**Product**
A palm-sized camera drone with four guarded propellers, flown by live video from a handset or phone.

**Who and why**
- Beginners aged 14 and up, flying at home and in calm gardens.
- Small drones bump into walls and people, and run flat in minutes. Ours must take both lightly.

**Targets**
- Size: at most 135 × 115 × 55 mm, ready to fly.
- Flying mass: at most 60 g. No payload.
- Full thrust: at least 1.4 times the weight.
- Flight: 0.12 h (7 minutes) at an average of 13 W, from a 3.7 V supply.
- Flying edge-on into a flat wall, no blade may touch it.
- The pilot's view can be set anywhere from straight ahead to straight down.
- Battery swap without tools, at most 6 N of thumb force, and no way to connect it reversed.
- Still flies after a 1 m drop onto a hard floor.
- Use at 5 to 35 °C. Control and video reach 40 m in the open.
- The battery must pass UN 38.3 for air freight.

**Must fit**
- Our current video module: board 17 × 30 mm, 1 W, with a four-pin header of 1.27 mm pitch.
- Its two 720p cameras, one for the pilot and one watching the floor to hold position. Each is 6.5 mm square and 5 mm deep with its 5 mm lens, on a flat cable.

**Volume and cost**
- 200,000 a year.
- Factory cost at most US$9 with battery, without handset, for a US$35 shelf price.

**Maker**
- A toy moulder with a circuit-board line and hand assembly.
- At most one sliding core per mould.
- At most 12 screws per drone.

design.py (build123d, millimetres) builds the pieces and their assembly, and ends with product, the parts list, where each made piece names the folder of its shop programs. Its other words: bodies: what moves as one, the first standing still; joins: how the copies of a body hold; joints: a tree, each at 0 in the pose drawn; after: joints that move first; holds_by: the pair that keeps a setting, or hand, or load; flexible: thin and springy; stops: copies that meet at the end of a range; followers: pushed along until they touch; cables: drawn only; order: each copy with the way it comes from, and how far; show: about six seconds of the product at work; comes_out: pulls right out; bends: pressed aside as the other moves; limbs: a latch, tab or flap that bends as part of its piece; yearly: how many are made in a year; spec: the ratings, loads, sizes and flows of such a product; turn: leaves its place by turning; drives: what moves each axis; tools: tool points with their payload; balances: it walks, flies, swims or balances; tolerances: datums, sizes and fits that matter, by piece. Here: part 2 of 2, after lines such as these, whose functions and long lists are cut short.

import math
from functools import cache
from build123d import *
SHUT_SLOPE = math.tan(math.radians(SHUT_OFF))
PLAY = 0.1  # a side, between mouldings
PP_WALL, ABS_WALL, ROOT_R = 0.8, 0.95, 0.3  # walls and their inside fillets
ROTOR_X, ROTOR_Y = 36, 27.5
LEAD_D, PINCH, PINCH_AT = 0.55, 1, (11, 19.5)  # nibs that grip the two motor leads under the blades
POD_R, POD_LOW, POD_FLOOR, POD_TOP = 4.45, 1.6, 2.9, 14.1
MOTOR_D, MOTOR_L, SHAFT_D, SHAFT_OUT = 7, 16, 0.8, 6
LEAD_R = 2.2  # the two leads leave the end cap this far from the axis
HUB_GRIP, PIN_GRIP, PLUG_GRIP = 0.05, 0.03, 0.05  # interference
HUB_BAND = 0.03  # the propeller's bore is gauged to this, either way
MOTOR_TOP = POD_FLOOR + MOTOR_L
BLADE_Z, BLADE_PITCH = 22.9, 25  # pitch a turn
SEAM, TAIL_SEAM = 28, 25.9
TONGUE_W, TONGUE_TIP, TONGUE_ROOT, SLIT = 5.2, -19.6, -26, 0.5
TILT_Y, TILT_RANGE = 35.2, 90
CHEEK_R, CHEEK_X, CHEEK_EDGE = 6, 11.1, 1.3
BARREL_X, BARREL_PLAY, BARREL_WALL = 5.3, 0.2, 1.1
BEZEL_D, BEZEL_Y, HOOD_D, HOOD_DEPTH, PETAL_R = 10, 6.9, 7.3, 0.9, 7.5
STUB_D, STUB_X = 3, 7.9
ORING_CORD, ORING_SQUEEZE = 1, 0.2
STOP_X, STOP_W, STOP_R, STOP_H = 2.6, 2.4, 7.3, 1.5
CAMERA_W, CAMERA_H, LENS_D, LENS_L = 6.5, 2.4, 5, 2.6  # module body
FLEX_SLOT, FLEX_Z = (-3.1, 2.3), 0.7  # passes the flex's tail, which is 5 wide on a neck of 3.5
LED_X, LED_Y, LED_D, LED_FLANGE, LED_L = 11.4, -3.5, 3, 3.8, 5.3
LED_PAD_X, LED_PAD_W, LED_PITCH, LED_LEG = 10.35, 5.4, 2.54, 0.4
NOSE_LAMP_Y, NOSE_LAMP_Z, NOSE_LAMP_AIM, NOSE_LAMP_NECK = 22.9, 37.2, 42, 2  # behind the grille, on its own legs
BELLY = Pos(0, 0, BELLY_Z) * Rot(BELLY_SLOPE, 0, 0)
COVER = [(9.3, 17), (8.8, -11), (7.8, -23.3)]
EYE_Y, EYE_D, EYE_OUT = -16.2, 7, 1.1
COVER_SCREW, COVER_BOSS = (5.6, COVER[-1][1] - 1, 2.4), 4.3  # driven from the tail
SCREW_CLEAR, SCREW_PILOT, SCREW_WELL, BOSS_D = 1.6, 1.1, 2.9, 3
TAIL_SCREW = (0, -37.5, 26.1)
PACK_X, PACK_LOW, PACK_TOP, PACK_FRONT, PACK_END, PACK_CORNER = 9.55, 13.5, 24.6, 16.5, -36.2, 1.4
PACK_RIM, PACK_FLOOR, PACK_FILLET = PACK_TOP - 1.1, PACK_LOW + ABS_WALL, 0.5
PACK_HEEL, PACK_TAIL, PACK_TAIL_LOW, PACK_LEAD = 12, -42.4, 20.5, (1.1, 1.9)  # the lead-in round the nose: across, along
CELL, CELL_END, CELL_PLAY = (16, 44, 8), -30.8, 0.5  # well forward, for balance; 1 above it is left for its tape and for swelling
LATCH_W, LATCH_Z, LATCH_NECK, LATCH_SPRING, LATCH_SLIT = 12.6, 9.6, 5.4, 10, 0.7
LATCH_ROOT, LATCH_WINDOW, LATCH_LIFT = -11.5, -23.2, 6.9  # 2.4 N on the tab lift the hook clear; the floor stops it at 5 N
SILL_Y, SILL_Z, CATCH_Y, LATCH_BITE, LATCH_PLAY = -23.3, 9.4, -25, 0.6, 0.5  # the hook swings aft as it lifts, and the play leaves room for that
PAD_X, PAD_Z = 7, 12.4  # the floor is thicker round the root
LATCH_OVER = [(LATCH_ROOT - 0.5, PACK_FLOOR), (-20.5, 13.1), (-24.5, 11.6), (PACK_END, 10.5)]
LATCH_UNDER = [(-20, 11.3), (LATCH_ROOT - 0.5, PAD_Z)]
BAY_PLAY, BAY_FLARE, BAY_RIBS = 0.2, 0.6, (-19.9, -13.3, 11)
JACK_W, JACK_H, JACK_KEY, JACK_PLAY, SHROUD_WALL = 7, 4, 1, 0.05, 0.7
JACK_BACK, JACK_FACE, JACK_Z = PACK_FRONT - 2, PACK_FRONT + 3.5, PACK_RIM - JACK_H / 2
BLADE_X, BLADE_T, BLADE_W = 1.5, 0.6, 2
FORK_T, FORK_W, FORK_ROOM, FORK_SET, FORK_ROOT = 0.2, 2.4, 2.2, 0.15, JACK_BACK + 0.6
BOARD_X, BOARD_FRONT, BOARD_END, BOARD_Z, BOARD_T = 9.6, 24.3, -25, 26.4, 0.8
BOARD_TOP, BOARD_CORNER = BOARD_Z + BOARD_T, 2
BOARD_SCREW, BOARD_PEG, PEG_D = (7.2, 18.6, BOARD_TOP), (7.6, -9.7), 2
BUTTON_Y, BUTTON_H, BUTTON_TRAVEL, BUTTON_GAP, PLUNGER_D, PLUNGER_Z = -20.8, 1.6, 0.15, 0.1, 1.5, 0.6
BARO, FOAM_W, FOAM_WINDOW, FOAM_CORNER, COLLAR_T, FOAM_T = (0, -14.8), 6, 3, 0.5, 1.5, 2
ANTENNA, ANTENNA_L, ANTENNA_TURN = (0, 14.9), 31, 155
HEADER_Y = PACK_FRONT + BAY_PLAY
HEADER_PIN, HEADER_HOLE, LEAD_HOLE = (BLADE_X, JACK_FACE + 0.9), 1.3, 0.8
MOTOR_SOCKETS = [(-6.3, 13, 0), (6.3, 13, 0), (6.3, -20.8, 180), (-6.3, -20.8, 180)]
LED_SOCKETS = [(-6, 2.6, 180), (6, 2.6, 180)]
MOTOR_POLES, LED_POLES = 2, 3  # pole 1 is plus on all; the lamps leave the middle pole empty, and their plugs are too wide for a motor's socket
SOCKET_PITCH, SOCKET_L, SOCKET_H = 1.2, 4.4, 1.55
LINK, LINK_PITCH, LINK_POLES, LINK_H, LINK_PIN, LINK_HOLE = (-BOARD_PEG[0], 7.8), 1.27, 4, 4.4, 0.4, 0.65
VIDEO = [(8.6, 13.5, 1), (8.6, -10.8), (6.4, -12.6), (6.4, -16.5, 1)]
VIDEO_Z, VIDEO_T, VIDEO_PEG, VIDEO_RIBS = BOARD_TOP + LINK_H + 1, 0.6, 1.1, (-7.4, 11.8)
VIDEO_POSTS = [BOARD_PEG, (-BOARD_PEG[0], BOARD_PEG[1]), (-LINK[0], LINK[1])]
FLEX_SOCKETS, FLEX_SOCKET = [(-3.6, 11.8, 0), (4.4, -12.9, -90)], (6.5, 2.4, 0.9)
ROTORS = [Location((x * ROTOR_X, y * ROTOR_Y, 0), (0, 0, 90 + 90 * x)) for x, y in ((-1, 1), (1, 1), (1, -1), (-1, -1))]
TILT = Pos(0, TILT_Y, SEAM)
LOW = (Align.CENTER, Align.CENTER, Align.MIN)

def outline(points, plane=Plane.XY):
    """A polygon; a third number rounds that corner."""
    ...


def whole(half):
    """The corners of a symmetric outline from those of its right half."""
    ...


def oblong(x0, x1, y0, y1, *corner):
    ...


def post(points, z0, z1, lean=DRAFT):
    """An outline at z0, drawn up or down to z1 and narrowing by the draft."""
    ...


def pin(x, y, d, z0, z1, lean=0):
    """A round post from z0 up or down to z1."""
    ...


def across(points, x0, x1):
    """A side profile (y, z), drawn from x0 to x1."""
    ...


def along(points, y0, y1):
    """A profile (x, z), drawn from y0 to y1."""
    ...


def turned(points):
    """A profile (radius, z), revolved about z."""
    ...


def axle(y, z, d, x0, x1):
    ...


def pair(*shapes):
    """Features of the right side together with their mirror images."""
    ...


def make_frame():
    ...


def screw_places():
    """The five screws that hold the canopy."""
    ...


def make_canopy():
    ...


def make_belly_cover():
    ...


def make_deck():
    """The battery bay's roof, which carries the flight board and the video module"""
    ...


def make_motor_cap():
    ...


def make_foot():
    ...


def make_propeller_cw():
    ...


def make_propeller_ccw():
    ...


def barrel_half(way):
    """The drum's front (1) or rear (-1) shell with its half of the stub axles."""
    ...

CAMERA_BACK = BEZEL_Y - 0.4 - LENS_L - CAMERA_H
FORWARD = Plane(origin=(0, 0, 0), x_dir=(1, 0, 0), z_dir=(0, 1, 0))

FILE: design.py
def make_barrel_front():
    seat, floor = CAMERA_BACK + CAMERA_H, BEZEL_Y - HOOD_DEPTH + 0.05
    with BuildPart() as bezel:
        add(turned([(0, 3.4), (BEZEL_D / 2, 3.4), (BEZEL_D / 2 - 0.35, BEZEL_Y), (0, BEZEL_Y)]))
        petals = axle(0, BEZEL_Y - PETAL_R - 0.02, 2 * PETAL_R, -BEZEL_D, BEZEL_D)  # the lens hood's four petals
        add(petals.fuse(petals.rotate(Axis.Z, 90)), mode=Mode.INTERSECT)
    with BuildPart() as front:
        add(barrel_half(1))
        add(FORWARD * bezel.part)
        with BuildSketch(FORWARD):
            Rectangle(CAMERA_W + 2 * PLAY, CAMERA_W + 2 * PLAY)
        extrude(amount=seat, mode=Mode.SUBTRACT)
        add(FORWARD * turned([(0, 0), (LENS_D / 2 + PLAY, 0), (LENS_D / 2 + PLAY, floor), (HOOD_D / 2 - 0.2, floor), (HOOD_D / 2, BEZEL_Y), (0, BEZEL_Y)]), mode=Mode.SUBTRACT)
    return front.part


def make_barrel_rear():
    inner = BARREL_X - BARREL_WALL
    with BuildPart() as rear:
        add(barrel_half(-1))
        # Two fingers back the camera up, two tongues locate the front shell
        for z in (2.3, -2.3):
            add(FORWARD * post(oblong(-1.5, 1.5, z - 0.55, z + 0.55), -4.9, CAMERA_BACK - 2 * PLAY, 0.5))
        add(pair(post([(inner + 0.1, -3), (inner + 0.1, 0), (inner - 0.06, 0), (inner - 0.06, 0.7), (inner - 0.3, 1), (inner - 0.95, 1), (inner - 1, -5.1), (inner, -5.1)], -1.4, 1.4, 0)))
        add(across(oblong(-STOP_R, BARREL_WALL / 2 - CHEEK_R, 0, STOP_H), STOP_X, STOP_X + STOP_W))
        add(across(oblong(-STOP_R, -4, FLEX_Z - 0.5, FLEX_Z + 0.5), *FLEX_SLOT), mode=Mode.SUBTRACT)
    return rear.part


# ---- Battery case

def pack_tail(grow=0):
    return [(PACK_X + grow, PACK_TAIL + 1.7 - grow, 2.6 + grow), (0, PACK_TAIL - 0.3 - grow, 20)]


def pack_nose(grow=0):
    (side, back), lean = PACK_LEAD, 0.4 * grow
    return [(PACK_X - side + lean, PACK_FRONT + grow), (PACK_X + grow, PACK_FRONT - back + lean)]


def jack_section(grow=0):
    x, top, low, key = JACK_W / 2 + grow, JACK_Z + JACK_H / 2 + grow, JACK_Z - JACK_H / 2 - grow, JACK_KEY + 0.6 * grow
    return whole([(x - key, low), (x, low + key), (x, top)])


def jack_notch(y0, y1):
    """The jack's seat in the tray's nose. The cut corners centre it; the sides lean, and take the glue."""
    key, (x, knee), (_, top), *_ = jack_section(JACK_PLAY)
    return along(whole([key, (x, knee), (x + (top - knee) * SHUT_SLOPE, top)]), y0, y1)


def latch_outline(grow=0):
    """Spring, neck and thumb tab, from the root to the tail."""
    spring, neck, tab = LATCH_SPRING / 2 + grow, LATCH_NECK / 2 + grow, LATCH_W / 2 + grow
    return whole([(spring, LATCH_ROOT + 1), (spring, -17), (neck, -22), (neck, -29.3 + grow), (tab, -31.3 + grow, 1), (tab, PACK_END - 10 * grow, 1.5)])


def latch_window(grow=0):
    """The opening in the floor that the spring lies in; its slits end in round holes."""
    top, hole = PACK_FLOOR + 1, 2 * LATCH_SLIT
    opening = post(latch_outline(LATCH_SLIT + grow), top, LATCH_Z, 0) & post(oblong(-PACK_X, PACK_X, LATCH_WINDOW - grow, LATCH_ROOT), top, LATCH_Z, 0)
    return opening.solid().fuse(*pair(pin((LATCH_SPRING + hole) / 2 + 0.05, LATCH_ROOT, hole + 2 * grow, top, LATCH_Z))).solid()


def latch_gap(grow=0):
    """The room between the tab and the floor, which is the latch's stop; it widens toward the tail."""
    plan = whole([(LATCH_NECK / 2 + LATCH_SLIT, LATCH_WINDOW), (LATCH_NECK / 2 + LATCH_SLIT + 0.1, -28.6), (LATCH_W / 2 + 0.3 + grow, -30.6), (LATCH_W / 2 + 0.5 + grow, PACK_END - 10)])
    return post(plan, LATCH_Z, PACK_LOW + grow, 0)


def make_battery_tray():
    rim, floor, inner = PACK_RIM, PACK_FLOOR, PACK_X - ABS_WALL
    lean = lambda z: (rim - z) * math.tan(math.radians(0.55))
    (rise, back), hook, barb = PACK_LEAD, CATCH_Y + LATCH_PLAY, SILL_Z - LATCH_BITE
    with BuildPart() as room:
        add(post(whole([*pack_nose(-ABS_WALL), (inner, PACK_END + ABS_WALL - lean(floor))]), rim, floor, 0.55))
        add(across([(PACK_FRONT - back - 0.3, floor), (PACK_FRONT, floor + rise + 0.2), (PACK_FRONT, floor)], -11, 11), mode=Mode.SUBTRACT)
        add(pair(post(oblong(3, 4.1, PACK_END, CELL_END - CELL_PLAY + 0.05), PACK_LOW, floor + CELL[2] / 2, 0.6)), mode=Mode.SUBTRACT)  # ribs behind the cell
        fillet(room.edges().filter_by(lambda e: e.center().Z < rim - 0.1 and not e.is_interior), PACK_FILLET)
    with BuildPart() as tail_room:
        add(post(whole([(inner, PACK_END - 0.15), *pack_tail(-ABS_WALL)]), rim, PACK_TAIL_LOW + ABS_WALL, 0.55))
        fillet(tail_room.edges().filter_by(lambda e: e.center().Z < rim - 0.1 and (e.center().Z < PACK_TAIL_LOW + 1 or e.center().Y > PACK_END - 1)), PACK_FILLET)
    with BuildPart() as heel_room:
        add(post(oblong(0.1 - inner, inner - 0.1, PACK_END + ABS_WALL, PACK_END + 7), PACK_HEEL - 1, PACK_LOW))
        fillet(heel_room.edges().filter_by(lambda e: e.center().Z > PACK_HEEL and e.center().Y < PACK_END + 6), PACK_FILLET)
    with BuildPart() as latch:
        barbed = [(PACK_END - 1, LATCH_Z), (hook, LATCH_Z), (hook + 0.03, barb), (hook + 0.4, barb)]
        add(across([(LATCH_ROOT + 0.5, PAD_Z), (LATCH_ROOT + 0.5, floor), *LATCH_OVER, (PACK_END - 1, LATCH_OVER[-1][1]), *barbed, *LATCH_UNDER], -PACK_X, PACK_X))
        add(post(latch_outline(), floor, barb, 0.55), mode=Mode.INTERSECT)
        add(post(oblong(1.1 - LATCH_W / 2, LATCH_W / 2 - 1.1, PACK_END + 1.1, PACK_END + 3.9, 0.8), LATCH_Z, LATCH_Z + 0.15, 20), mode=Mode.SUBTRACT)  # thumb grip
    with BuildPart() as tray:
        add(along(whole([(PACK_X, rim), (PACK_X - lean(PACK_LOW), PACK_LOW, PACK_CORNER)]), PACK_END + 2, PACK_FRONT))
        # Lead-ins at the nose's corners and under it
        add(post(whole([*[(x + 0.4 * k, y - 0.4 * k * back / rise) for k, (x, y) in enumerate(pack_nose())], (PACK_X + 1, PACK_END)]), rim, PACK_HEEL, 0.55), mode=Mode.INTERSECT)
        add(across([(PACK_FRONT - back, PACK_LOW), (PACK_FRONT, PACK_LOW + rise), (PACK_FRONT, PACK_HEEL), (PACK_FRONT - back, PACK_HEEL)], -11, 11), mode=Mode.SUBTRACT)
        # Heel and tail
        add(post(oblong(-PACK_X, PACK_X, PACK_END - lean(PACK_HEEL), PACK_END + 6), rim, PACK_HEEL, 0.55))
        add(post(whole([(PACK_X, PACK_END + 1), *pack_tail()]), rim, PACK_TAIL_LOW, 0.55))
        fillet(tray.edges().filter_by(Axis.X).filter_by(lambda e: e.is_interior and e.center().Y < PACK_END), PACK_FILLET)
        # Rooms for the cell, in the tail and under the heel
        add([room.part, tail_room.part, heel_room.part], mode=Mode.SUBTRACT)
        # Latch; over its tab the floor has draft for the slide
        add(across([(LATCH_ROOT - 6, PACK_LOW), (LATCH_ROOT - 2, PAD_Z), (LATCH_ROOT + 4, PAD_Z), (LATCH_ROOT + 10, PACK_LOW)], -PAD_X, PAD_X))
        add([latch_window(), latch_gap()], mode=Mode.SUBTRACT)
        add(latch_gap(0.1) & across([(LATCH_WINDOW, PACK_LOW - 0.13), (LATCH_WINDOW, floor), (PACK_END + 0.2, floor), (PACK_END + 0.2, PACK_LOW)], -PACK_X, PACK_X))
        add(latch.part)
        add(jack_notch(JACK_BACK, JACK_FACE), mode=Mode.SUBTRACT)
    return tray.part


def make_battery_lid():
    rim, inner = PACK_RIM, PACK_X - ABS_WALL - 0.08
    with BuildPart() as lid:
        extrude(outline(whole([*pack_nose(), *pack_tail()]), Plane.XY.offset(rim)), amount=PACK_TOP - rim)
        chamfer(lid.edges().group_by(Axis.Z)[-1], 0.4)
        # Tongues that locate it in the tray's nose and tail
        (corner, nose), (_, flank) = pack_nose(-ABS_WALL - 0.08)
        add(pair(post([(JACK_W / 2 + 1.5, nose), (corner - 0.05, nose), (inner, flank - 0.1), (inner - 1.2, flank - 0.1), (inner - 1.6, nose - 1.2), (JACK_W / 2 + 1.5, nose - 1.2)], rim, rim - 1.2, 3),
                 post(oblong(inner - 1.2, inner, PACK_END - 1.9, PACK_END - 0.2, PACK_FILLET), rim, rim - 1.2, 3)))
    return lid.part


# ---- Boards

def link_pins():
    return [(LINK[0], LINK[1] + (k - (LINK_POLES - 1) / 2) * LINK_PITCH) for k in range(LINK_POLES)]


def make_flight_board():
    """Bare board, underside on z = 0"""
    with BuildPart() as board:
        extrude(outline(oblong(-BOARD_X, BOARD_X, BOARD_END, BOARD_FRONT, BOARD_CORNER)), amount=BOARD_T)
        add(pair(pin(*BOARD_SCREW[:2], SCREW_CLEAR, 0, BOARD_T), pin(*HEADER_PIN, HEADER_HOLE, 0, BOARD_T),
                 pin(LED_PITCH / 2, NOSE_LAMP_Y, LEAD_HOLE, 0, BOARD_T)), mode=Mode.SUBTRACT)
        add([pin(*ANTENNA, LEAD_HOLE, 0, BOARD_T), *[pin(*at, PEG_D + PLAY, 0, BOARD_T) for at in VIDEO_POSTS],
             *[pin(*at, LINK_HOLE, 0, BOARD_T) for at in link_pins()]], mode=Mode.SUBTRACT)
    return board.part


def make_foam_collar():
    """Surrounds the barometer, so that no adhesive reaches its port"""
    with BuildPart() as collar:
        with BuildSketch():
            RectangleRounded(FOAM_W, FOAM_W, FOAM_CORNER)
            RectangleRounded(FOAM_WINDOW, FOAM_WINDOW, FOAM_CORNER, mode=Mode.SUBTRACT)
        extrude(amount=COLLAR_T)
    return collar.part


def make_barometer_foam():
    """Keeps draught and light off the barometer"""
    with BuildPart() as foam:
        with BuildSketch():
            RectangleRounded(FOAM_W, FOAM_W, FOAM_CORNER)
        extrude(amount=FOAM_T)
    return foam.part


# ---- Bought parts: the motor, from its end cap on z = 0

def sleeve(outer, inner, z0, z1):
    with BuildPart() as part:
        with BuildSketch(Plane.XY.offset(z0)):
            Circle(outer / 2)
            Circle(inner / 2, mode=Mode.SUBTRACT)
        extrude(amount=z1 - z0)
    return part.part


CAN_WALL = 0.5  # it returns the flux of the sintered N35 magnet
CAN_BORE = MOTOR_D - 2 * CAN_WALL
TUBE_D, BUSH_D, BUSH_L, MAGNET_D, CUP_BORE, CUP_D, COMMUTATOR_D = 2.4, 1.8, 1.2, 4.5, 4.8, 5.7, 1.5
END_CAP_H, CUP_Z, MAGNET_Z = 1.2, 3.6, 4.6


def make_motor_can():
    with BuildPart() as can:
        add(turned([(CAN_BORE / 2, 0), (MOTOR_D / 2, 0), (MOTOR_D / 2, MOTOR_L, 0.5), (TUBE_D / 2, MOTOR_L), (TUBE_D / 2, MOTOR_L - 1.5),
                    (TUBE_D / 2 + 0.3, MOTOR_L - 1.5), (TUBE_D / 2 + 0.3, MOTOR_L - CAN_WALL), (CAN_BORE / 2, MOTOR_L - CAN_WALL)]))
    return can.part


def make_motor_end_cap():
    with BuildPart() as cap:
        Cylinder(CAN_BORE / 2, END_CAP_H, align=LOW)
        with PolarLocations(0, 2):
            add(post(oblong(1.6, 2.5, COMMUTATOR_D / 2 + 0.15, COMMUTATOR_D / 2 + 0.8), END_CAP_H, CUP_Z - 0.6, 0))
            add(pin(0, LEAD_R, LEAD_D + 0.15, 0, END_CAP_H), mode=Mode.SUBTRACT)
    return cap.part


def make_motor_brush():
    with BuildPart() as brush:
        add(post(oblong(-0.6, 2.5, COMMUTATOR_D / 2, COMMUTATOR_D / 2 + 0.15), END_CAP_H + 0.7, CUP_Z - 0.7, 0))
    return brush.part


def make_motor_shaft():
    with BuildPart() as shaft:
        add(pin(0, 0, SHAFT_D, END_CAP_H, MOTOR_L + SHAFT_OUT))
        chamfer(shaft.edges().filter_by(GeomType.CIRCLE), 0.15)
    return shaft.part


def make_motor_commutator():
    with BuildPart() as hub:
        add([sleeve(COMMUTATOR_D, SHAFT_D, END_CAP_H + 0.4, CUP_Z), sleeve(CUP_BORE, SHAFT_D, CUP_Z, MAGNET_Z - 0.3), sleeve(COMMUTATOR_D, SHAFT_D, MAGNET_Z - 0.3, MAGNET_Z - 0.1)])
    return hub.part


# ---- Bought parts: cameras, lamps, plugs and the cell

def make_camera_module():
    """Looks along +z from its back on z = 0."""
    with BuildPart() as camera:
        Box(CAMERA_W, CAMERA_W, CAMERA_H, align=LOW)
        top = CAMERA_H + LENS_L
        add(turned([(0, CAMERA_H), (LENS_D / 2, CAMERA_H), (LENS_D / 2, top, 0.2), (1.9, top), (1.4, top - 0.6), (1.4, top - 1), (0, top - 1)]))
    return camera.part


def make_camera_lens():
    low = CAMERA_H + LENS_L - 1
    with BuildPart() as lens:
        with BuildSketch(Plane.XZ):
            with BuildLine():
                Polyline((0, low + 0.8), (0, low), (1.4, low), (1.4, low + 0.35))
                TangentArc((0, low + 0.8), (1.4, low + 0.35), tangent=(1, 0))
            make_face()
        revolve(axis=Axis.Z)
    return lens.part


def lamp_body():
    """T-1 body, along +z from its flange's back."""
    return turned([(0, 0), (LED_FLANGE / 2, 0), (LED_FLANGE / 2, 1), (LED_D / 2, 1), (LED_D / 2, LED_L, 1.45), (0, LED_L)])


def make_lamp():
    """Its legs are cropped."""
    with BuildPart() as lamp:
        add(lamp_body())
        with GridLocations(0, LED_PITCH, 1, 2):
            Box(LED_LEG, LED_LEG, 1.3, align=(Align.CENTER, Align.CENTER, Align.MAX))
    return lamp.part


def make_nose_lamp():
    """Its legs stand in the flight board and are bent toward the grille."""
    aim = Vector(0, math.cos(math.radians(NOSE_LAMP_AIM)), math.sin(math.radians(NOSE_LAMP_AIM)))
    knee = Vector(0, NOSE_LAMP_Y, NOSE_LAMP_Z)
    head = knee + aim * NOSE_LAMP_NECK
    with BuildPart() as lamp:
        with BuildLine() as legs:
            FilletPolyline((0, NOSE_LAMP_Y, BOARD_Z - 0.5), knee, head + aim * 0.5, radius=1)
        with BuildSketch(Plane.XY.offset(BOARD_Z - 0.5)) as feet:
            with Locations((0, NOSE_LAMP_Y)):
                with GridLocations(LED_PITCH, 0, 2, 1):
                    Rectangle(LED_LEG, LED_LEG)
        sweep(feet.sketch.faces(), legs.line)
        add(Plane(head, x_dir=(1, 0, 0), z_dir=aim) * lamp_body())
    return lamp.part


def socket(poles):
    """Pico-EZmate header: the plug presses in from above, its wires leave toward +y."""
    inside = (poles + 0.5) * SOCKET_PITCH
    with BuildPart() as header:
        Box(inside + 1.2, SOCKET_L, SOCKET_H - 0.15, align=LOW)
        add(post(oblong(-inside / 2, inside / 2, 0.6 - SOCKET_L / 2, SOCKET_L / 2 - 0.4), 0.25, 2, 0), mode=Mode.SUBTRACT)
        add(post(oblong(0.3 - inside / 2, inside / 2 - 0.3, 0, SOCKET_L), 0.25, 2, 0), mode=Mode.SUBTRACT)
    return header.part


def plug(poles):
    inside = (poles + 0.5) * SOCKET_PITCH + PLUG_GRIP
    with BuildPart() as housing:
        add(post(oblong(-inside / 2, inside / 2, 0.6 - SOCKET_L / 2, SOCKET_L / 2 - 0.4), 0.25, SOCKET_H, 0))
        chamfer(housing.edges().group_by(Axis.Z)[0], 0.15)
    return housing.part


def link_housing(z0, z1):
    (x, y), half = LINK, LINK_POLES * LINK_PITCH / 2
    return post(oblong(x - 1, x + 1, y - half - 0.1, y + half + 0.1), z0, z1, 0)


def make_link_socket():
    """Socket strip of 1.27 pitch, soldered through the flight board."""
    top = BOARD_TOP + LINK_H
    with BuildPart() as strip:
        add(link_housing(BOARD_TOP, top))
        for at in link_pins():
            add(pin(*at, LINK_PIN, BOARD_Z - 1, BOARD_TOP))
            add([pin(*at, LINK_PIN - PIN_GRIP, top - 3.3, top), pin(*at, 1, top, top - 0.35, 42)], mode=Mode.SUBTRACT)
    return strip.part


def make_link_plug():
    """The video module's pin header."""
    low = BOARD_TOP + LINK_H
    with BuildPart() as header:
        add(link_housing(low, VIDEO_Z))
        add([pin(*at, LINK_PIN, low - 3, VIDEO_Z + VIDEO_T + 0.4) for at in link_pins()])
    return header.part


def make_power_switch():
    with BuildPart() as switch:
        Box(3, 2.5, BUTTON_H - 0.4, align=LOW)
        add(pin(0, 0, PLUNGER_D + 0.05, PLUNGER_Z - BUTTON_TRAVEL, BUTTON_H), mode=Mode.SUBTRACT)
    return switch.part


def make_switch_plunger():
    with BuildPart() as plunger:
        add(pin(0, 0, PLUNGER_D, PLUNGER_Z, BUTTON_H))
    return plunger.part


def make_antenna():
    """A quarter wave of wire that stands up from the flight board into the hood."""
    rise, bend, lean = 17.5, 3, math.radians(-10)
    run = ANTENNA_L - rise + bend / 2
    with BuildPart() as wire:
        with BuildLine(Plane.YZ):
            FilletPolyline((0, 0), (0, rise), (-run * math.cos(lean), rise + run * math.sin(lean)), radius=bend)
        with BuildSketch():
            Circle(0.35)
        sweep()
    return wire.part


def jack_lead(grow, y0, y1, flare):
    """The jack's section from y0 to y1, where it has grown by the flare."""
    return Solid.make_loft([outline(jack_section(g), Plane.XZ.offset(-y)).face().outer_wire() for g, y in ((grow, y0), (grow + flare, y1))], ruled=True)


def make_battery_header():
    """The shroud centres the jack before the blades reach their forks."""
    half, back, low, top = JACK_W / 2 + JACK_PLAY + SHROUD_WALL, HEADER_PIN[1] + 1, JACK_Z - JACK_H / 2 - SHROUD_WALL, PACK_RIM + SHROUD_WALL
    with BuildPart() as housing:
        add(across([(HEADER_Y, low - PLAY), (back, low - PLAY), (back, BOARD_Z), (HEADER_Y + 1.5, BOARD_Z), (HEADER_Y + 1.5, top + PLAY), (HEADER_Y, top + PLAY)], -half, half))
        add([along(jack_section(JACK_PLAY), HEADER_Y, JACK_FACE + 0.15), jack_lead(JACK_PLAY, HEADER_Y + 0.4, HEADER_Y, 0.3)], mode=Mode.SUBTRACT)
        with GridLocations(2 * BLADE_X, 0, 2, 1):
            add(make_header_blade(), mode=Mode.SUBTRACT)
    return housing.part


def make_header_blade():
    """Bevelled on all four sides of its tip, and longest where it spreads the fork."""
    tip, y, x, z = HEADER_Y + 0.3, HEADER_PIN[1], BLADE_T / 2, BLADE_W / 2
    with BuildPart() as contact:
        add(across([(tip, JACK_Z - z + 0.4), (tip + 0.4, JACK_Z - z), (y + 0.5, JACK_Z - z), (y + 0.5, BOARD_TOP + 0.6), (y - 0.5, BOARD_TOP + 0.6),
                    (y - 0.5, JACK_Z + z), (tip + 0.4, JACK_Z + z), (tip, JACK_Z + z - 0.4)], -x, x))
        add(pair(post([(0.05, tip), (x, tip), (x, tip + 1)], JACK_Z - z, JACK_Z + z, 0)), mode=Mode.SUBTRACT)
    return contact.part


def make_jack_contact():
    """One of the two leaves that grip a blade, drawn free about the blade's middle: it is sprung FORK_SET into it, and presses with 1.4 N."""
    wide = FORK_ROOM / 2 - FORK_T
    face = [(wide, JACK_BACK), (wide, FORK_ROOT), (BLADE_T / 2 - FORK_SET, JACK_FACE - 1.1), (BLADE_T / 2 + 0.2, JACK_FACE - 0.6)]
    with BuildPart() as leaf:
        add(post([*face, *[(x + FORK_T, y) for x, y in reversed(face)]], -FORK_W / 2, FORK_W / 2, 0))
    return leaf.part


def make_battery_jack():
    mouth, slot = JACK_FACE - 0.5, BLADE_T / 2 + 0.2
    with BuildPart() as housing:
        add([along(jack_section(), JACK_BACK, JACK_FACE - 0.4), jack_lead(0, JACK_FACE - 0.4, JACK_FACE, -0.3)])
        room = whole([(FORK_ROOM / 2, FORK_ROOT), (FORK_ROOM / 2, mouth), (slot, mouth), (slot, mouth + 0.2), (slot + 0.3, JACK_FACE)])
        with GridLocations(2 * BLADE_X, 0, 2, 1):
            add(post(room, JACK_Z - FORK_W / 2 - PLAY, JACK_Z + FORK_W / 2 + PLAY, 0), mode=Mode.SUBTRACT)
            add(pair(post(oblong(FORK_ROOM / 2 - FORK_T, FORK_ROOM / 2, JACK_BACK, FORK_ROOT), JACK_Z - FORK_W / 2, JACK_Z + FORK_W / 2, 0)), mode=Mode.SUBTRACT)  # the leaves' roots
    return housing.part


def make_cell():
    width, length, thick = CELL
    with BuildPart() as cell:
        floor = PACK_FLOOR
        add(along(oblong(-width / 2, width / 2, floor, floor + thick, 2.2), CELL_END, CELL_END + length))
        fillet(cell.faces().filter_by(Axis.Y).edges(), 0.8)
        add(pair(post(oblong(2.5, 5.5, CELL_END + length, JACK_BACK - 0.8), floor + 4, floor + 4.3, 0)))  # its tabs
    return cell.part

def make_protection_board():
    face = JACK_BACK
    with BuildPart() as board:
        add(along(oblong(-7.5, 7.5, PACK_LOW + 1.5, PACK_RIM - 1.4, 0.5), face - 0.8, face))
        with Locations(*[(x, face + 0.4, PACK_LOW + 3.8) for x in (-4.5, 0, 4.5)]):
            Box(2.9, 0.8, 1.6)
    return board.part


def make_video_board():
    with BuildPart() as board:
        extrude(outline(whole(VIDEO), Plane.XY.offset(VIDEO_Z)), amount=VIDEO_T)
        add([pin(*at, VIDEO_PEG + PLAY, VIDEO_Z, VIDEO_Z + VIDEO_T) for at in VIDEO_POSTS], mode=Mode.SUBTRACT)
        add([pin(*at, LINK_HOLE, VIDEO_Z, VIDEO_Z + VIDEO_T) for at in link_pins()], mode=Mode.SUBTRACT)
    return board.part


def chip(w, l, h):
    with BuildPart() as package:
        Box(w, l, h, align=LOW)
    return package.part


def screw(length):
    """Pan-head thread-forming screw 1.4 with a cross recess."""
    with BuildPart() as part:
        add(turned([(0, -length), (0.2, -length), (0.7, 0.9 - length), (0.7, 0), (1.35, 0), (1.35, 1.15, 0.55), (0, 1.15)]))
        with Locations((0, 0, 1.1)):
            Box(1.5, 0.35, 1, mode=Mode.SUBTRACT)
            Box(0.35, 1.5, 1, mode=Mode.SUBTRACT)
    return part.part


def make_friction_ring():
    with BuildPart() as ring:
        Torus((STUB_D + ORING_CORD) / 2, ORING_CORD / 2)
    return ring.part


def on_board(x, y, turn=0):
    return Pos(x, y, BOARD_TOP) * Rot(0, 0, turn)


def on_video(x, y, turn=0):
    return Pos(x, y, VIDEO_Z + VIDEO_T) * Rot(0, 0, turn)


MOTORS = [place * Pos(0, 0, POD_FLOOR) for place in ROTORS]
CAMERAS = [TILT * Pos(0, CAMERA_BACK, 0) * Rot(-90, 0, 0), BELLY * Pos(0, EYE_Y, CAMERA_H + LENS_L - EYE_OUT + 0.2) * Rot(180, 0, 0)]
UP = Rot(180, 0, 0)

if __name__ == "__main__":
    can, end_cap, brush, shaft, commutator = make_motor_can(), make_motor_end_cap(), make_motor_brush(), make_motor_shaft(), make_motor_commutator()
    tube, magnet = sleeve(TUBE_D, BUSH_D, MAGNET_Z, MOTOR_L), sleeve(MAGNET_D, TUBE_D, MAGNET_Z, MOTOR_L - 2)
    bush, winding = sleeve(BUSH_D, SHAFT_D + 0.03, 0, BUSH_L), sleeve(CUP_D, CUP_BORE, CUP_Z, MOTOR_L - 1)
    cap, foot, cw, ccw = make_motor_cap(), make_foot(), make_propeller_cw(), make_propeller_ccw()
    camera, lens, lamp, ring = make_camera_module(), make_camera_lens(), make_lamp(), make_friction_ring()
    lead_socket, lead_plug, lamp_socket, lamp_plug = socket(MOTOR_POLES), plug(MOTOR_POLES), socket(LED_POLES), plug(LED_POLES)
    flex_socket = chip(*FLEX_SOCKET)
    blade_contact, leaf_contact = make_header_blade(), make_jack_contact()
    short_screw, shell_screw, board_screw = screw(3.5), screw(4), screw(6)
    assembly = Compound(children=[
        Location() * make_frame(),  # Frame-1
        Location() * make_canopy(),  # Canopy-1
        BELLY * make_belly_cover(),  # Belly cover-1
        Location() * make_deck(),  # Deck-1
        *[place * cap for place in ROTORS],  # Motor cap
        *[place * foot for place in ROTORS],  # Foot
        *[Pos(place.position) * cw for place in ROTORS[0::2]],  # Propeller CW
        *[Pos(place.position) * ccw for place in ROTORS[1::2]],  # Propeller CCW
        *[place * can for place in MOTORS],  # Motor can
        *[place * end_cap for place in MOTORS],  # Motor end cap
        *[place * Rot(0, 0, turn) * brush for place in MOTORS for turn in (0, 180)],  # Motor brush
        *[place * tube for place in MOTORS],  # Motor tube
        *[place * magnet for place in MOTORS],  # Motor magnet
        *[place * Pos(0, 0, z) * bush for place in MOTORS for z in (MAGNET_Z, MOTOR_L - BUSH_L)],  # Motor bush
        *[place * shaft for place in MOTORS],  # Motor shaft
        *[place * commutator for place in MOTORS],  # Motor commutator
        *[place * winding for place in MOTORS],  # Motor winding
        TILT * make_barrel_front(),  # Barrel front-1
        TILT * make_barrel_rear(),  # Barrel rear-1
        *[TILT * Pos(s * (BARREL_X + 0.75), 0, 0) * Rot(0, 90, 0) * ring for s in (1, -1)],  # Friction ring
        *[place * camera for place in CAMERAS],  # Camera module
        *[place * lens for place in CAMERAS],  # Camera lens
        *[Pos(s * LED_X, LED_Y, SEAM) * Rot(0, s * 90, 0) * lamp for s in (-1, 1)],  # Lamp
        Location() * make_nose_lamp(),  # Nose lamp-1
        Pos(0, 0, BOARD_Z) * make_flight_board(),  # Flight board-1
        on_board(*BARO) * make_foam_collar(),  # Foam collar-1
        on_board(*BARO) * Pos(0, 0, COLLAR_T) * make_barometer_foam(),  # Barometer foam-1
        on_board(0, BUTTON_Y) * make_power_switch(),  # Power switch-1
        on_board(0, BUTTON_Y) * make_switch_plunger(),  # Switch plunger-1
        Pos(*ANTENNA, BOARD_Z) * Rot(0, 0, ANTENNA_TURN) * make_antenna(),  # Radio antenna-1
        *[on_board(*at) * lead_socket for at in MOTOR_SOCKETS],  # Lead socket
        *[on_board(*at) * lead_plug for at in MOTOR_SOCKETS],  # Lead plug
        *[on_board(*at) * lamp_socket for at in LED_SOCKETS],  # Lamp socket
        *[on_board(*at) * lamp_plug for at in LED_SOCKETS],  # Lamp plug
        Location() * make_link_socket(),  # Link socket-1
        Location() * make_link_plug(),  # Link plug-1
        Location() * make_battery_header(),  # Battery header-1
        *[Pos(s * BLADE_X, 0, 0) * blade_contact for s in (-1, 1)],  # Header blade
        Location() * make_video_board(),  # Video board-1
        on_video(0.5, 5) * chip(5, 5, 0.85),  # Video processor-1
        on_video(-1, -5) * chip(4, 4, 0.85),  # WiFi chip-1
        *[on_video(*at) * flex_socket for at in FLEX_SOCKETS],  # Flex socket
        Location() * make_battery_tray(),  # Battery tray-1
        Location() * make_battery_lid(),  # Battery lid-1
        Location() * make_cell(),  # Cell-1
        Location() * make_protection_board(),  # Protection board-1
        Location() * make_battery_jack(),  # Battery jack-1
        *[Pos(s * BLADE_X, 0, JACK_Z) * Rot(0, turn, 0) * leaf_contact for s in (-1, 1) for turn in (0, 180)],  # Jack contact
        *[Pos(at) * UP * shell_screw for at in screw_places()[:2] + [TAIL_SCREW]],  # Shell screw
        *[BELLY * Pos(s * COVER_SCREW[0], *COVER_SCREW[1:]) * Rot(90, 0, 0) * shell_screw for s in (1, -1)],  # Shell screw
        *[Pos(at) * UP * short_screw for at in screw_places()[2:4]],  # Short screw
        *[Pos(s * BOARD_SCREW[0], *BOARD_SCREW[1:]) * board_screw for s in (1, -1)],  # Board screw
    ])


def lead(finish, d, *stations, body="frame"):
    """A wire through (point, direction) pairs; a third entry names another body."""
    return {"d": d, "finish": finish, "through": [[s[2] if len(s) > 2 else body, [round(v, 2) for v in s[0]], [round(v, 3) for v in Vector(s[1]).normalized()]] for s in stations]}


def placed(place, point, way):
    return (place * Pos(point)).position, (place * Pos(way)).position - place.position


def plug_pole(place, k, poles, way=1):
    """Where the wire of pole k + 1 meets its plug, heading out (1) or in (-1)."""
    return placed(place, (((poles - 1) / 2 - k) * SOCKET_PITCH, SOCKET_L / 2 - 0.4, 0.85), (0, way, 0))


def motor_leads(n, colours):
    place, (x, y, turn) = ROTORS[n], MOTOR_SOCKETS[n]
    side, end = math.copysign(1, x), math.copysign(1, y)
    channel = [((3.6, 2.55), (1, 0)), ((4.85, 4.4), (0, 1)), ((4.85, 10.9), (0, 1)), ((5.85, 12.85), (1, 0.64)), ((14.5, 18.4), (1, 0.6)),
               ((19, 19.8), (1, 0)), ((21.8, 19.8), (1, 0.1)), ((24.4, 22.3), (1, 1.6)), ((26.1, 25.3), (1, 1.7))]
    for k, colour in enumerate(colours):
        lane = LEAD_D * (0.5 - k) * side * end  # each lead keeps to its pole's side
        hand = math.copysign(1, lane * side * end)
        out = [placed(place, (0, hand * LEAD_R, POD_FLOOR), (0.6, 0, -1)), placed(place, (1.5, hand * 1.7, 2.45), (1, -hand, 0))]
        out += [placed(place, (r, lane * side * end, z), (dr, 0, dz)) for (r, z), (dr, dz) in channel]
        x_k = x + side * lane * 1.8
        loop = [((x_k + side * 0.9, end * (ROTOR_Y - 1.2 - lane), 29.4 - lane), (-side, -end * 1.3, 0.3))]
        if end > 0:
            loop += [((x_k, BOARD_SCREW[1] + 1, 29.3), (0, -1, -0.15))]
        yield lead(colour, LEAD_D, *out, *loop, plug_pole(on_board(x, y, turn), k, MOTOR_POLES, -1))


def lamp_leads(n):
    x, y, turn = LED_SOCKETS[n]
    side = math.copysign(1, x)
    for k, colour in enumerate(("red plastic", "black plastic")):
        yield lead(colour, 0.5, ((side * (LED_X - 1.3), LED_Y + LED_PITCH * side * (k - 0.5), SEAM), (-side, 0, 0)), plug_pole(on_board(x, y, turn), k * (LED_POLES - 1), LED_POLES, -1))


def video_leads():
    front, lower = (placed(on_video(*at), (0, FLEX_SOCKET[1] / 2, FLEX_SOCKET[2] / 2), (0, -1, 0)) for at in FLEX_SOCKETS)
    x, slot, y = FLEX_SOCKETS[0][0], SEAM + FLEX_Z, (BAY_RIBS[0] + BAY_RIBS[1]) / 2
    yield lead("#c88a1e plastic", 0.2, ((-1.3, TILT_Y + CAMERA_BACK, slot), (0, -1, 0), "camera"), ((-1.3, TILT_Y - CHEEK_R - 0.3, slot), (0, -1, 0), "camera"),
               ((-2.6, 26.6, 31.5), (-0.3, -0.2, 1)), ((x, 24.5, 36.5), (0, -0.9, 1)), ((x, 18.8, 41), (0, -1, 0)), ((x, 16.2, 37.5), (0, 0, -1)), front)
    yield lead("#c88a1e plastic", 0.2, placed(CAMERAS[1], (CAMERA_W / 2, 0, 0.3), (1, 0, 0)), ((7.6, y, 10.6), (1, 0, 0)), ((9.4, y, 12.6), (0.22, 0, 1)), ((10.05, y, 16), (0.15, 0, 1)),
               ((10.5, y, 21), (0.05, 0, 1)), ((10.55, y, 25.4), (0, 0, 1)), ((9.3, y + 1, 30), (-0.3, 0.4, 1)), ((7.9, lower[0].Y - 0.9, 33.1), (-0.7, 0.5, 0.8)), lower)
    yield lead("grey plastic", 0.5, placed(on_video(-4.5, -9), (0, 0, 0.2), (0, 0, 1)), ((-4.5, -6, 37.6), (0, 1, 0.5)), ((-4.5, 8, 41.6), (0, 1, 0.22)), ((-4.5, 19, 43.4), (0, 1, 0.1)))


def copies(name, *numbers):
    return [f"{name}-{n}" for n in numbers]


def moulded(folder, material, finish="#1c1c1e plastic"):
    return {"folder": folder, "material": material, "finish": finish}


def bought(name, material, finish, grams):
    return {"bought": name, "material": material, "finish": finish, "grams": grams}


MOTOR = "coreless brushed motor 716, 3.7 V 5 W, 15000 rpm/V, 0.8 shaft"
CAMERA = "720p camera module on flex, 3 V 0.1 W"
MODULE = "WiFi video module for two cameras, 17 x 30, 3.7 V 1 W"
SWITCH = "tactile switch B3U-1000P, 12 V 50 mA"
HEADER = "battery blade header, shrouded and keyed, long-bevelled blades, 2 poles, 3 pitch, 10 A"
POUCH = "LiPo pouch cell 801644, 3.7 V 550 mAh 25C, with protection board, NTC thermistor and keyed 10 A fork receptacle"
PROPELLERS = ["Propeller CW-1", "Propeller CCW-1", "Propeller CW-2", "Propeller CCW-2"]
ROTOR_NAMES = ["front left", "front right", "rear right", "rear left"]
ALL = (1, 2, 3, 4)
SOCKETS, PLUGS = (copies(f"Lead {part}", *ALL) + copies(f"Lamp {part}", 1, 2) for part in ("socket", "plug"))
stator = lambda n: [f"{part}-{n}" for part in ("Motor can", "Motor end cap", "Motor tube", "Motor magnet")] + copies("Motor brush", 2 * n - 1, 2 * n) + copies("Motor bush", 2 * n - 1, 2 * n)
rotor = lambda n: [f"{part}-{n}" for part in ("Motor shaft", "Motor commutator", "Motor winding")]
FROM_ABOVE, FROM_BELOW = {"from": [0, 0, 1], "travel": 35}, {"from": [0, 0, -1], "travel": 35}
BELLY_UP = [round(v, 4) for v in placed(BELLY, (0, 0, 0), (0, 0, 1))[1]]
BELLY_AFT = [0, -BELLY_UP[2], BELLY_UP[1]]
ON_BELLY = {"from": BELLY_UP, "travel": 30}
LATCH_BOX = [[-LATCH_W / 2 - 0.1, PACK_END - 1, LATCH_Z - 2], [LATCH_W / 2 + 0.1, LATCH_ROOT - 0.1, PACK_LOW - 0.2]]

product = {
    "name": "Mini ducted FPV quadcopter",
    "yearly": 200000,
    "balances": True,
    "pieces": {
        "Frame": moulded("frame", "PP"),
        "Canopy": moulded("canopy", "ABS"),  # the warning is pad-printed in white on the hood's top
        "Belly cover": moulded("belly_cover", "ABS"),
        "Deck": moulded("deck", "ABS"),
        "Motor cap": moulded("motor_cap", "PP"),
        "Foot": moulded("foot", "TPE", "black rubber"),
        "Propeller CW": moulded("propeller_cw", "PP", "#c4161e plastic"),
        "Propeller CCW": moulded("propeller_ccw", "PP", "#c4161e plastic"),
        "Barrel front": moulded("barrel_front", "ABS"),
        "Barrel rear": moulded("barrel_rear", "ABS"),
        "Battery tray": moulded("battery_tray", "ABS"),
        "Battery lid": moulded("battery_lid", "ABS"),
        "Flight board": {"folder": "flight_board", "material": "FR4", "finish": "green plastic"},
        "Foam collar": {"folder": "foam_collar", "material": "foam", "finish": "dark grey foam"},
        "Barometer foam": {"folder": "barometer_foam", "material": "foam", "finish": "dark grey foam"},
        "Motor can": bought(MOTOR, "steel", "nickel", 1.35),
        "Motor end cap": bought(MOTOR, "PA6", "black plastic", 0.06),
        "Motor brush": bought(MOTOR, "phosphor bronze", "brass", 0.005),
        "Motor tube": bought(MOTOR, "brass", "brass", 0.2),
        "Motor magnet": bought(MOTOR, "NdFeB", "nickel", 0.8),
        "Motor bush": bought(MOTOR, "sintered bronze", "bronze", 0.02),
        "Motor shaft": bought(MOTOR, "stainless steel 420", "steel", 0.09),
        "Motor commutator": bought(MOTOR, "PA6", "white plastic", 0.05),
        "Motor winding": bought(MOTOR, "copper", "copper", 0.45),
        "Friction ring": {"bought": "ORING 3x1"},
        "Camera module": bought(CAMERA, "PC", "black plastic", 0.25),
        "Camera lens": bought(CAMERA, "glass", "#2a2140 plastic", 0.02),
        "Lamp": bought("LED lamp T-1 3 mm, blue 3 V 10 mA, on a lead pair", "epoxy", "#7fe9ff plastic", 0.08),
        "Nose lamp": bought("LED lamp T-1 3 mm, blue 3 V 20 mA, legs formed", "epoxy", "#7fe9ff plastic", 0.1),
        "Power switch": bought(SWITCH, "PA6", "steel", 0.02),
        "Switch plunger": bought(SWITCH, "PA6", "black plastic", 0.005),
        "Radio antenna": bought("2.4 GHz wire antenna, 31 long", "copper", "white plastic", 0.04),
        "Lead socket": bought("Pico-EZmate header 78171, 2 poles, 3 A", "PA6", "black plastic", 0.03),
        "Lead plug": bought("Pico-EZmate plug 78172, 2 poles, 3 A", "PA6", "white plastic", 0.02),
        "Lamp socket": bought("Pico-EZmate header 78171, 3 poles, 3 A", "PA6", "black plastic", 0.04),
        "Lamp plug": bought("Pico-EZmate plug 78172, 3 poles, 3 A", "PA6", "white plastic", 0.03),
        "Link socket": bought("socket strip 1 x 4, 1.27 pitch, 1 A", "PA6", "black plastic", 0.08),
        "Link plug": bought(MODULE, "PA6", "black plastic", 0.04),
        "Battery header": bought(HEADER, "PA6", "white plastic", 0.2),
        "Header blade": bought(HEADER, "brass", "gold", 0.05),
        "Video board": bought(MODULE, "FR4", "#1f4fa0 plastic", 0.9),
        "Video processor": bought(MODULE, "epoxy", "black plastic", 0.07),
        "WiFi chip": bought(MODULE, "epoxy", "black plastic", 0.05),
        "Flex socket": bought(MODULE, "PA6", "white plastic", 0.04),
        "Cell": bought(POUCH, "aluminium laminate", "aluminium", 13),
        "Protection board": bought(POUCH, "FR4", "green plastic", 0.3),
        "Battery jack": bought(POUCH, "PA6", "white plastic", 0.13),
        "Jack contact": {**bought(POUCH, "phosphor bronze", "gold", 0.025), "flexible": True},
        "Shell screw": {"bought": "TAPPING 1.4x4", "finish": "blackened steel"},
        "Short screw": {"bought": "TAPPING 1.4x3.5", "finish": "blackened steel"},
        "Board screw": {"bought": "TAPPING 1.4x6"},
    },
    "bodies": {
        "frame": ["Frame-1"],
        **{f"{name} rotor": [*rotor(n), PROPELLERS[n - 1]] for n, name in zip(ALL, ROTOR_NAMES)},
        "camera": ["Barrel front-1", "Barrel rear-1", "Camera module-1", "Camera lens-1", *copies("Friction ring", 1, 2)],
        "plunger": ["Switch plunger-1"],
        "battery": ["Battery tray-1", "Battery lid-1", "Cell-1", "Protection board-1", "Battery jack-1", *copies("Jack contact", *ALL)],
    },
    "joins": [
        *[[f"Motor can-{n}", "Frame-1", "press"] for n in ALL],  # on four crush ribs; the bore itself is clear
        *[[f"Motor cap-{n}", "Frame-1", "snap"] for n in ALL],
        *[[f"Motor cap-{n}", f"Motor can-{n}", "press"] for n in ALL],
        *[[f"Foot-{n}", "Frame-1", "snap"] for n in ALL],
        *[[PROPELLERS[n - 1], f"Motor shaft-{n}", "press"] for n in ALL],
        ["Barrel rear-1", "Barrel front-1", "glue"],
        ["Camera module-1", "Barrel front-1", "glue"],
        ["Camera module-2", "Belly cover-1", "glue"],
        ["Foam collar-1", "Flight board-1", "glue"],
        ["Barometer foam-1", "Foam collar-1", "glue"],
        *[[part, "Flight board-1", "solder"] for part in ["Power switch-1", "Radio antenna-1", "Nose lamp-1", "Link socket-1", *copies("Header blade", 1, 2), *SOCKETS]],
        *[[one, other, "press"] for one, other in zip(PLUGS, SOCKETS)],  # the plugs click in by their own dimples
        ["Link plug-1", "Link socket-1", "press"],  # the socket's springs grip the pins
        ["Protection board-1", "Cell-1", "solder"],
        ["Cell-1", "Battery tray-1", "glue"],  # double-sided tape, ahead of the latch's root
        ["Battery jack-1", "Battery tray-1", "glue"],  # keeps the plugging force off the cell's tabs
        ["Battery lid-1", "Battery tray-1", "weld"],  # ultrasonic; its energy director is left off
    ],
    "joints": [
        *[{"name": name, "type": "hinge", "on": "frame", "moves": f"{name} rotor", "at": [*place.position][:2] + [MOTOR_TOP], "axis": [0, 0, 1]} for name, place in zip(ROTOR_NAMES, ROTORS)],
        {"name": "camera tilt", "type": "hinge", "on": "frame", "moves": "camera", "at": [0, TILT_Y, SEAM], "axis": [-1, 0, 0], "range": [0, TILT_RANGE], "holds_by": ["Friction ring-1", "Frame-1"]},
        {"name": "battery", "type": "slide", "on": "frame", "moves": "battery", "at": [0, 0, JACK_Z], "axis": [0, -1, 0], "range": [0, 60], "comes_out": True,
         "after": {"latch": 5}, "holds_by": ["Battery tray-1", "Frame-1"]},
        {"name": "switch", "type": "slide", "on": "frame", "moves": "plunger", "at": [0, BUTTON_Y, BOARD_TOP], "axis": [0, 0, -1], "range": [0, BUTTON_TRAVEL]},
    ],
    "limbs": [
        {"name": "latch", "of": "Battery tray-1", "box": LATCH_BOX, "at": [0, LATCH_ROOT, PACK_LOW], "axis": [-1, 0, 0], "range": [0, LATCH_LIFT]},  # the spring's top lies above the box, in the floor's window, and bends too
        {"name": "power button", "of": "Canopy-1", "box": [[-TONGUE_W / 2 - 0.2, TONGUE_ROOT, BOARD_TOP], [TONGUE_W / 2 + 0.2, TONGUE_TIP - 0.2, 40]],
         "at": [0, TONGUE_ROOT, 36.6], "axis": [-1, 0, 0], "range": [0, 2.7]},  # it goes on until the switch bottoms; the thin field round its root bends too
    ],
    "followers": [{"joint": "switch", "between": ["Switch plunger-1", "power button"], "toward": -1}],
    "bends": [[f"Jack contact-{n}", f"Header blade-{(n + 1) // 2}"] for n in ALL],
    "stops": [
        {"joint": "camera tilt", "at": 0, "between": ["Barrel rear-1", "Frame-1"]},
        {"joint": "camera tilt", "at": TILT_RANGE, "between": ["Barrel rear-1", "Canopy-1"]},
        {"joint": "latch", "at": LATCH_LIFT, "between": ["latch", "Battery tray-1"]},
        {"joint": "battery", "at": 0, "between": ["Battery tray-1", "Frame-1"]},
    ],
    # Direct drive, 0.64 mN m/A and 0.8 ohm. Worked out by blade elements with a drag coefficient of 0.08, not measured: at 3.7 V, 1.45 A and 0.85 mN m
    # at 37,000 rpm give 21.5 g of thrust, 86 g in all; hover takes 0.9 A at 29,000 rpm. The peak is at the current limit of 3 A; without it a stall would draw 4.6 A.
    "drives": [{"joint": name, "by": [f"Motor can-{n}", f"Motor shaft-{n}"], "rated": 0.00085, "peak": 0.0018, "speed": 219000, "brake": False} for n, name in zip(ALL, ROTOR_NAMES)],
    "tools": [{"on": "Camera lens-1", "at": [0, TILT_Y + BEZEL_Y, SEAM], "payload_kg": 0}],
    # Rails. VBAT 3.7 V, 3 A in hover, 6.2 A at full power and 10 A at most: cell, protection board, keyed jack, header J1, the flight board's inner planes.
    #   +3V0, 60 mA: regulator U5 feeds controller U1, radio U2, inertial sensor U3 and barometer U4, all on the flight board.
    #   CAM_ON 3 V, 1 mA: a pin of U1, high whenever the craft is awake, feeds shunt amplifier U6 and switches VCAM on; in standby both are off.
    #   VCAM 3.7 V, 0.3 A: switch Q6, link socket J8 (with serial data), the video module's pins; it feeds both cameras by their flexes.
    #   The module's 1 W leaves by both faces and its pins: about 45 K at rest and 25 K in flight. Flight board and deck lie between it and the cell.
    # Motors 1 to 4, 1.45 A each: low-side MOSFETs Q1 to Q4 (5 A) with flywheel diodes, two-pole sockets J2 to J5 (3 A), two leads each; red and white are plus, on pole 1. No brakes or encoders.
    #   U1 reads shunts R21 to R24 in every pulse, through U6 (gain 20, 0.4 V/A). Its firmware holds each motor to 3 A and all four to 9.5 A, and stops them when one stays at its limit for 0.2 s (6 K in the winding).
    # Lamps, 10 mA each at the sides and 20 mA in the nose: Q5, three-pole sockets J6 and J7 with two leads each, and the nose lamp D5 on its own legs.
    # Stop: the button under the canopy's tongue puts U1 in standby and the gate pull-downs cut the motors; the battery is the hard disconnect.
    # The battery is charged out of the drone, by a USB lead in its jack. That lead, the handset and U1's firmware are not part of this design.
    # The nose camera's flex is 35 long, and its loop is still slack when the camera looks down; the lower camera's is 32.
    "cables": [
        *[wire for n in range(4) for wire in motor_leads(n, ("red plastic", "blue plastic") if n % 2 == 0 else ("white plastic", "black plastic"))],
        *lamp_leads(0), *lamp_leads(1), *video_leads(),
    ],
    "order": [
        {"put": ["Frame-1"]},
        *[{"put": stator(n) + rotor(n), **FROM_ABOVE} for n in ALL],
        {"put": copies("Motor cap", *ALL), **FROM_ABOVE},
        {"put": copies("Foot", *ALL), **FROM_BELOW},
        {"group": "belly", "steps": [
            {"put": ["Belly cover-1"]},
            {"put": ["Camera module-2", "Camera lens-2"], **ON_BELLY}]},
        # The lower camera's flex is led up behind the right rail as the cover closes, and stuck to the wall between the two ribs
        {"put": ["@belly"], "turn": {"at": [*(BELLY * Pos(0, COVER[0][1], ABS_WALL)).position], "axis": [1, 0, 0], "angle": 9}, "path": [[0, -3, -0.9], [0, 0, -25]]},
        {"put": copies("Shell screw", 4, 5), "from": BELLY_AFT, "travel": 30},
        {"put": ["Deck-1"], **FROM_ABOVE},
        {"group": "board", "steps": [
            {"put": ["Flight board-1"]},
            {"put": ["Power switch-1", "Switch plunger-1", "Link socket-1", *SOCKETS], **FROM_ABOVE},  # reflowed with the chips
            {"put": ["Battery header-1", *copies("Header blade", 1, 2)], **FROM_BELOW},
            {"put": ["Foam collar-1"], **FROM_ABOVE},
            {"put": ["Barometer foam-1"], **FROM_ABOVE},
            {"put": ["Nose lamp-1"], **FROM_ABOVE},
            {"put": ["Radio antenna-1"], **FROM_ABOVE}]},
        {"put": ["@board"], **FROM_ABOVE},
        {"put": copies("Board screw", 1, 2), **FROM_ABOVE},
        {"put": PLUGS, **FROM_ABOVE},  # they come crimped on their leads
        {"put": copies("Lamp", 1, 2), **FROM_ABOVE},
        {"group": "barrel", "steps": [
            {"put": ["Barrel front-1"]},
            {"put": ["Camera module-1", "Camera lens-1"], "from": [0, -1, 0], "travel": 15},
            {"put": ["Barrel rear-1"], "from": [0, -1, 0], "travel": 15},
            {"put": ["Friction ring-1"], "from": [1, 0, 0], "travel": 8},
            {"put": ["Friction ring-2"], "from": [-1, 0, 0], "travel": 8}]},
        {"put": ["@barrel"], **FROM_ABOVE},
        # Both flex sockets lie open on top of the video module; the flexes are latched in before the canopy goes on
        {"put": ["Video board-1", "Video processor-1", "WiFi chip-1", "Link plug-1", *copies("Flex socket", 1, 2)], **FROM_ABOVE},
        {"put": ["Canopy-1"], **FROM_ABOVE},
        {"put": [*copies("Shell screw", 1, 2, 3), *copies("Short screw", 1, 2)], **FROM_BELOW},
        {"group": "pack", "steps": [
            {"put": ["Battery tray-1"]},
            {"put": ["Cell-1", "Protection board-1", "Battery jack-1", *copies("Jack contact", *ALL)], **FROM_ABOVE},
            {"put": ["Battery lid-1"], **FROM_ABOVE}]},
        {"put": ["@pack"], "from": [0, -1, 0], "travel": 65},
        {"put": PROPELLERS, **FROM_ABOVE},
    ],
    "show": [
        {"move": {"power button": 2.7}, "seconds": 0.3},
        {"move": {"power button": 0}, "light": True, "seconds": 0.3},
        {"move": {name: (-1) ** n * 720 for n, name in zip(ALL, ROTOR_NAMES)}, "seconds": 1.5},
        {"move": {"camera tilt": 80, **{name: (-1) ** n * 2880 for n, name in zip(ALL, ROTOR_NAMES)}}, "seconds": 2, "steady": True},
        {"move": {"camera tilt": 0, **{name: (-1) ** n * 5040 for n, name in zip(ALL, ROTOR_NAMES)}}, "seconds": 2, "steady": True},
    ],
    "tolerances": {name: {"features": [{"at": [0, 0, BLADE_Z], "size": [-HUB_BAND, HUB_BAND]}]} for name in ("Propeller CW", "Propeller CCW")},
    "spec": {"size": [120, 103, 47], "grams": 50, "volts": 3.7, "watts": 13, "run_hours": 0.12},
}
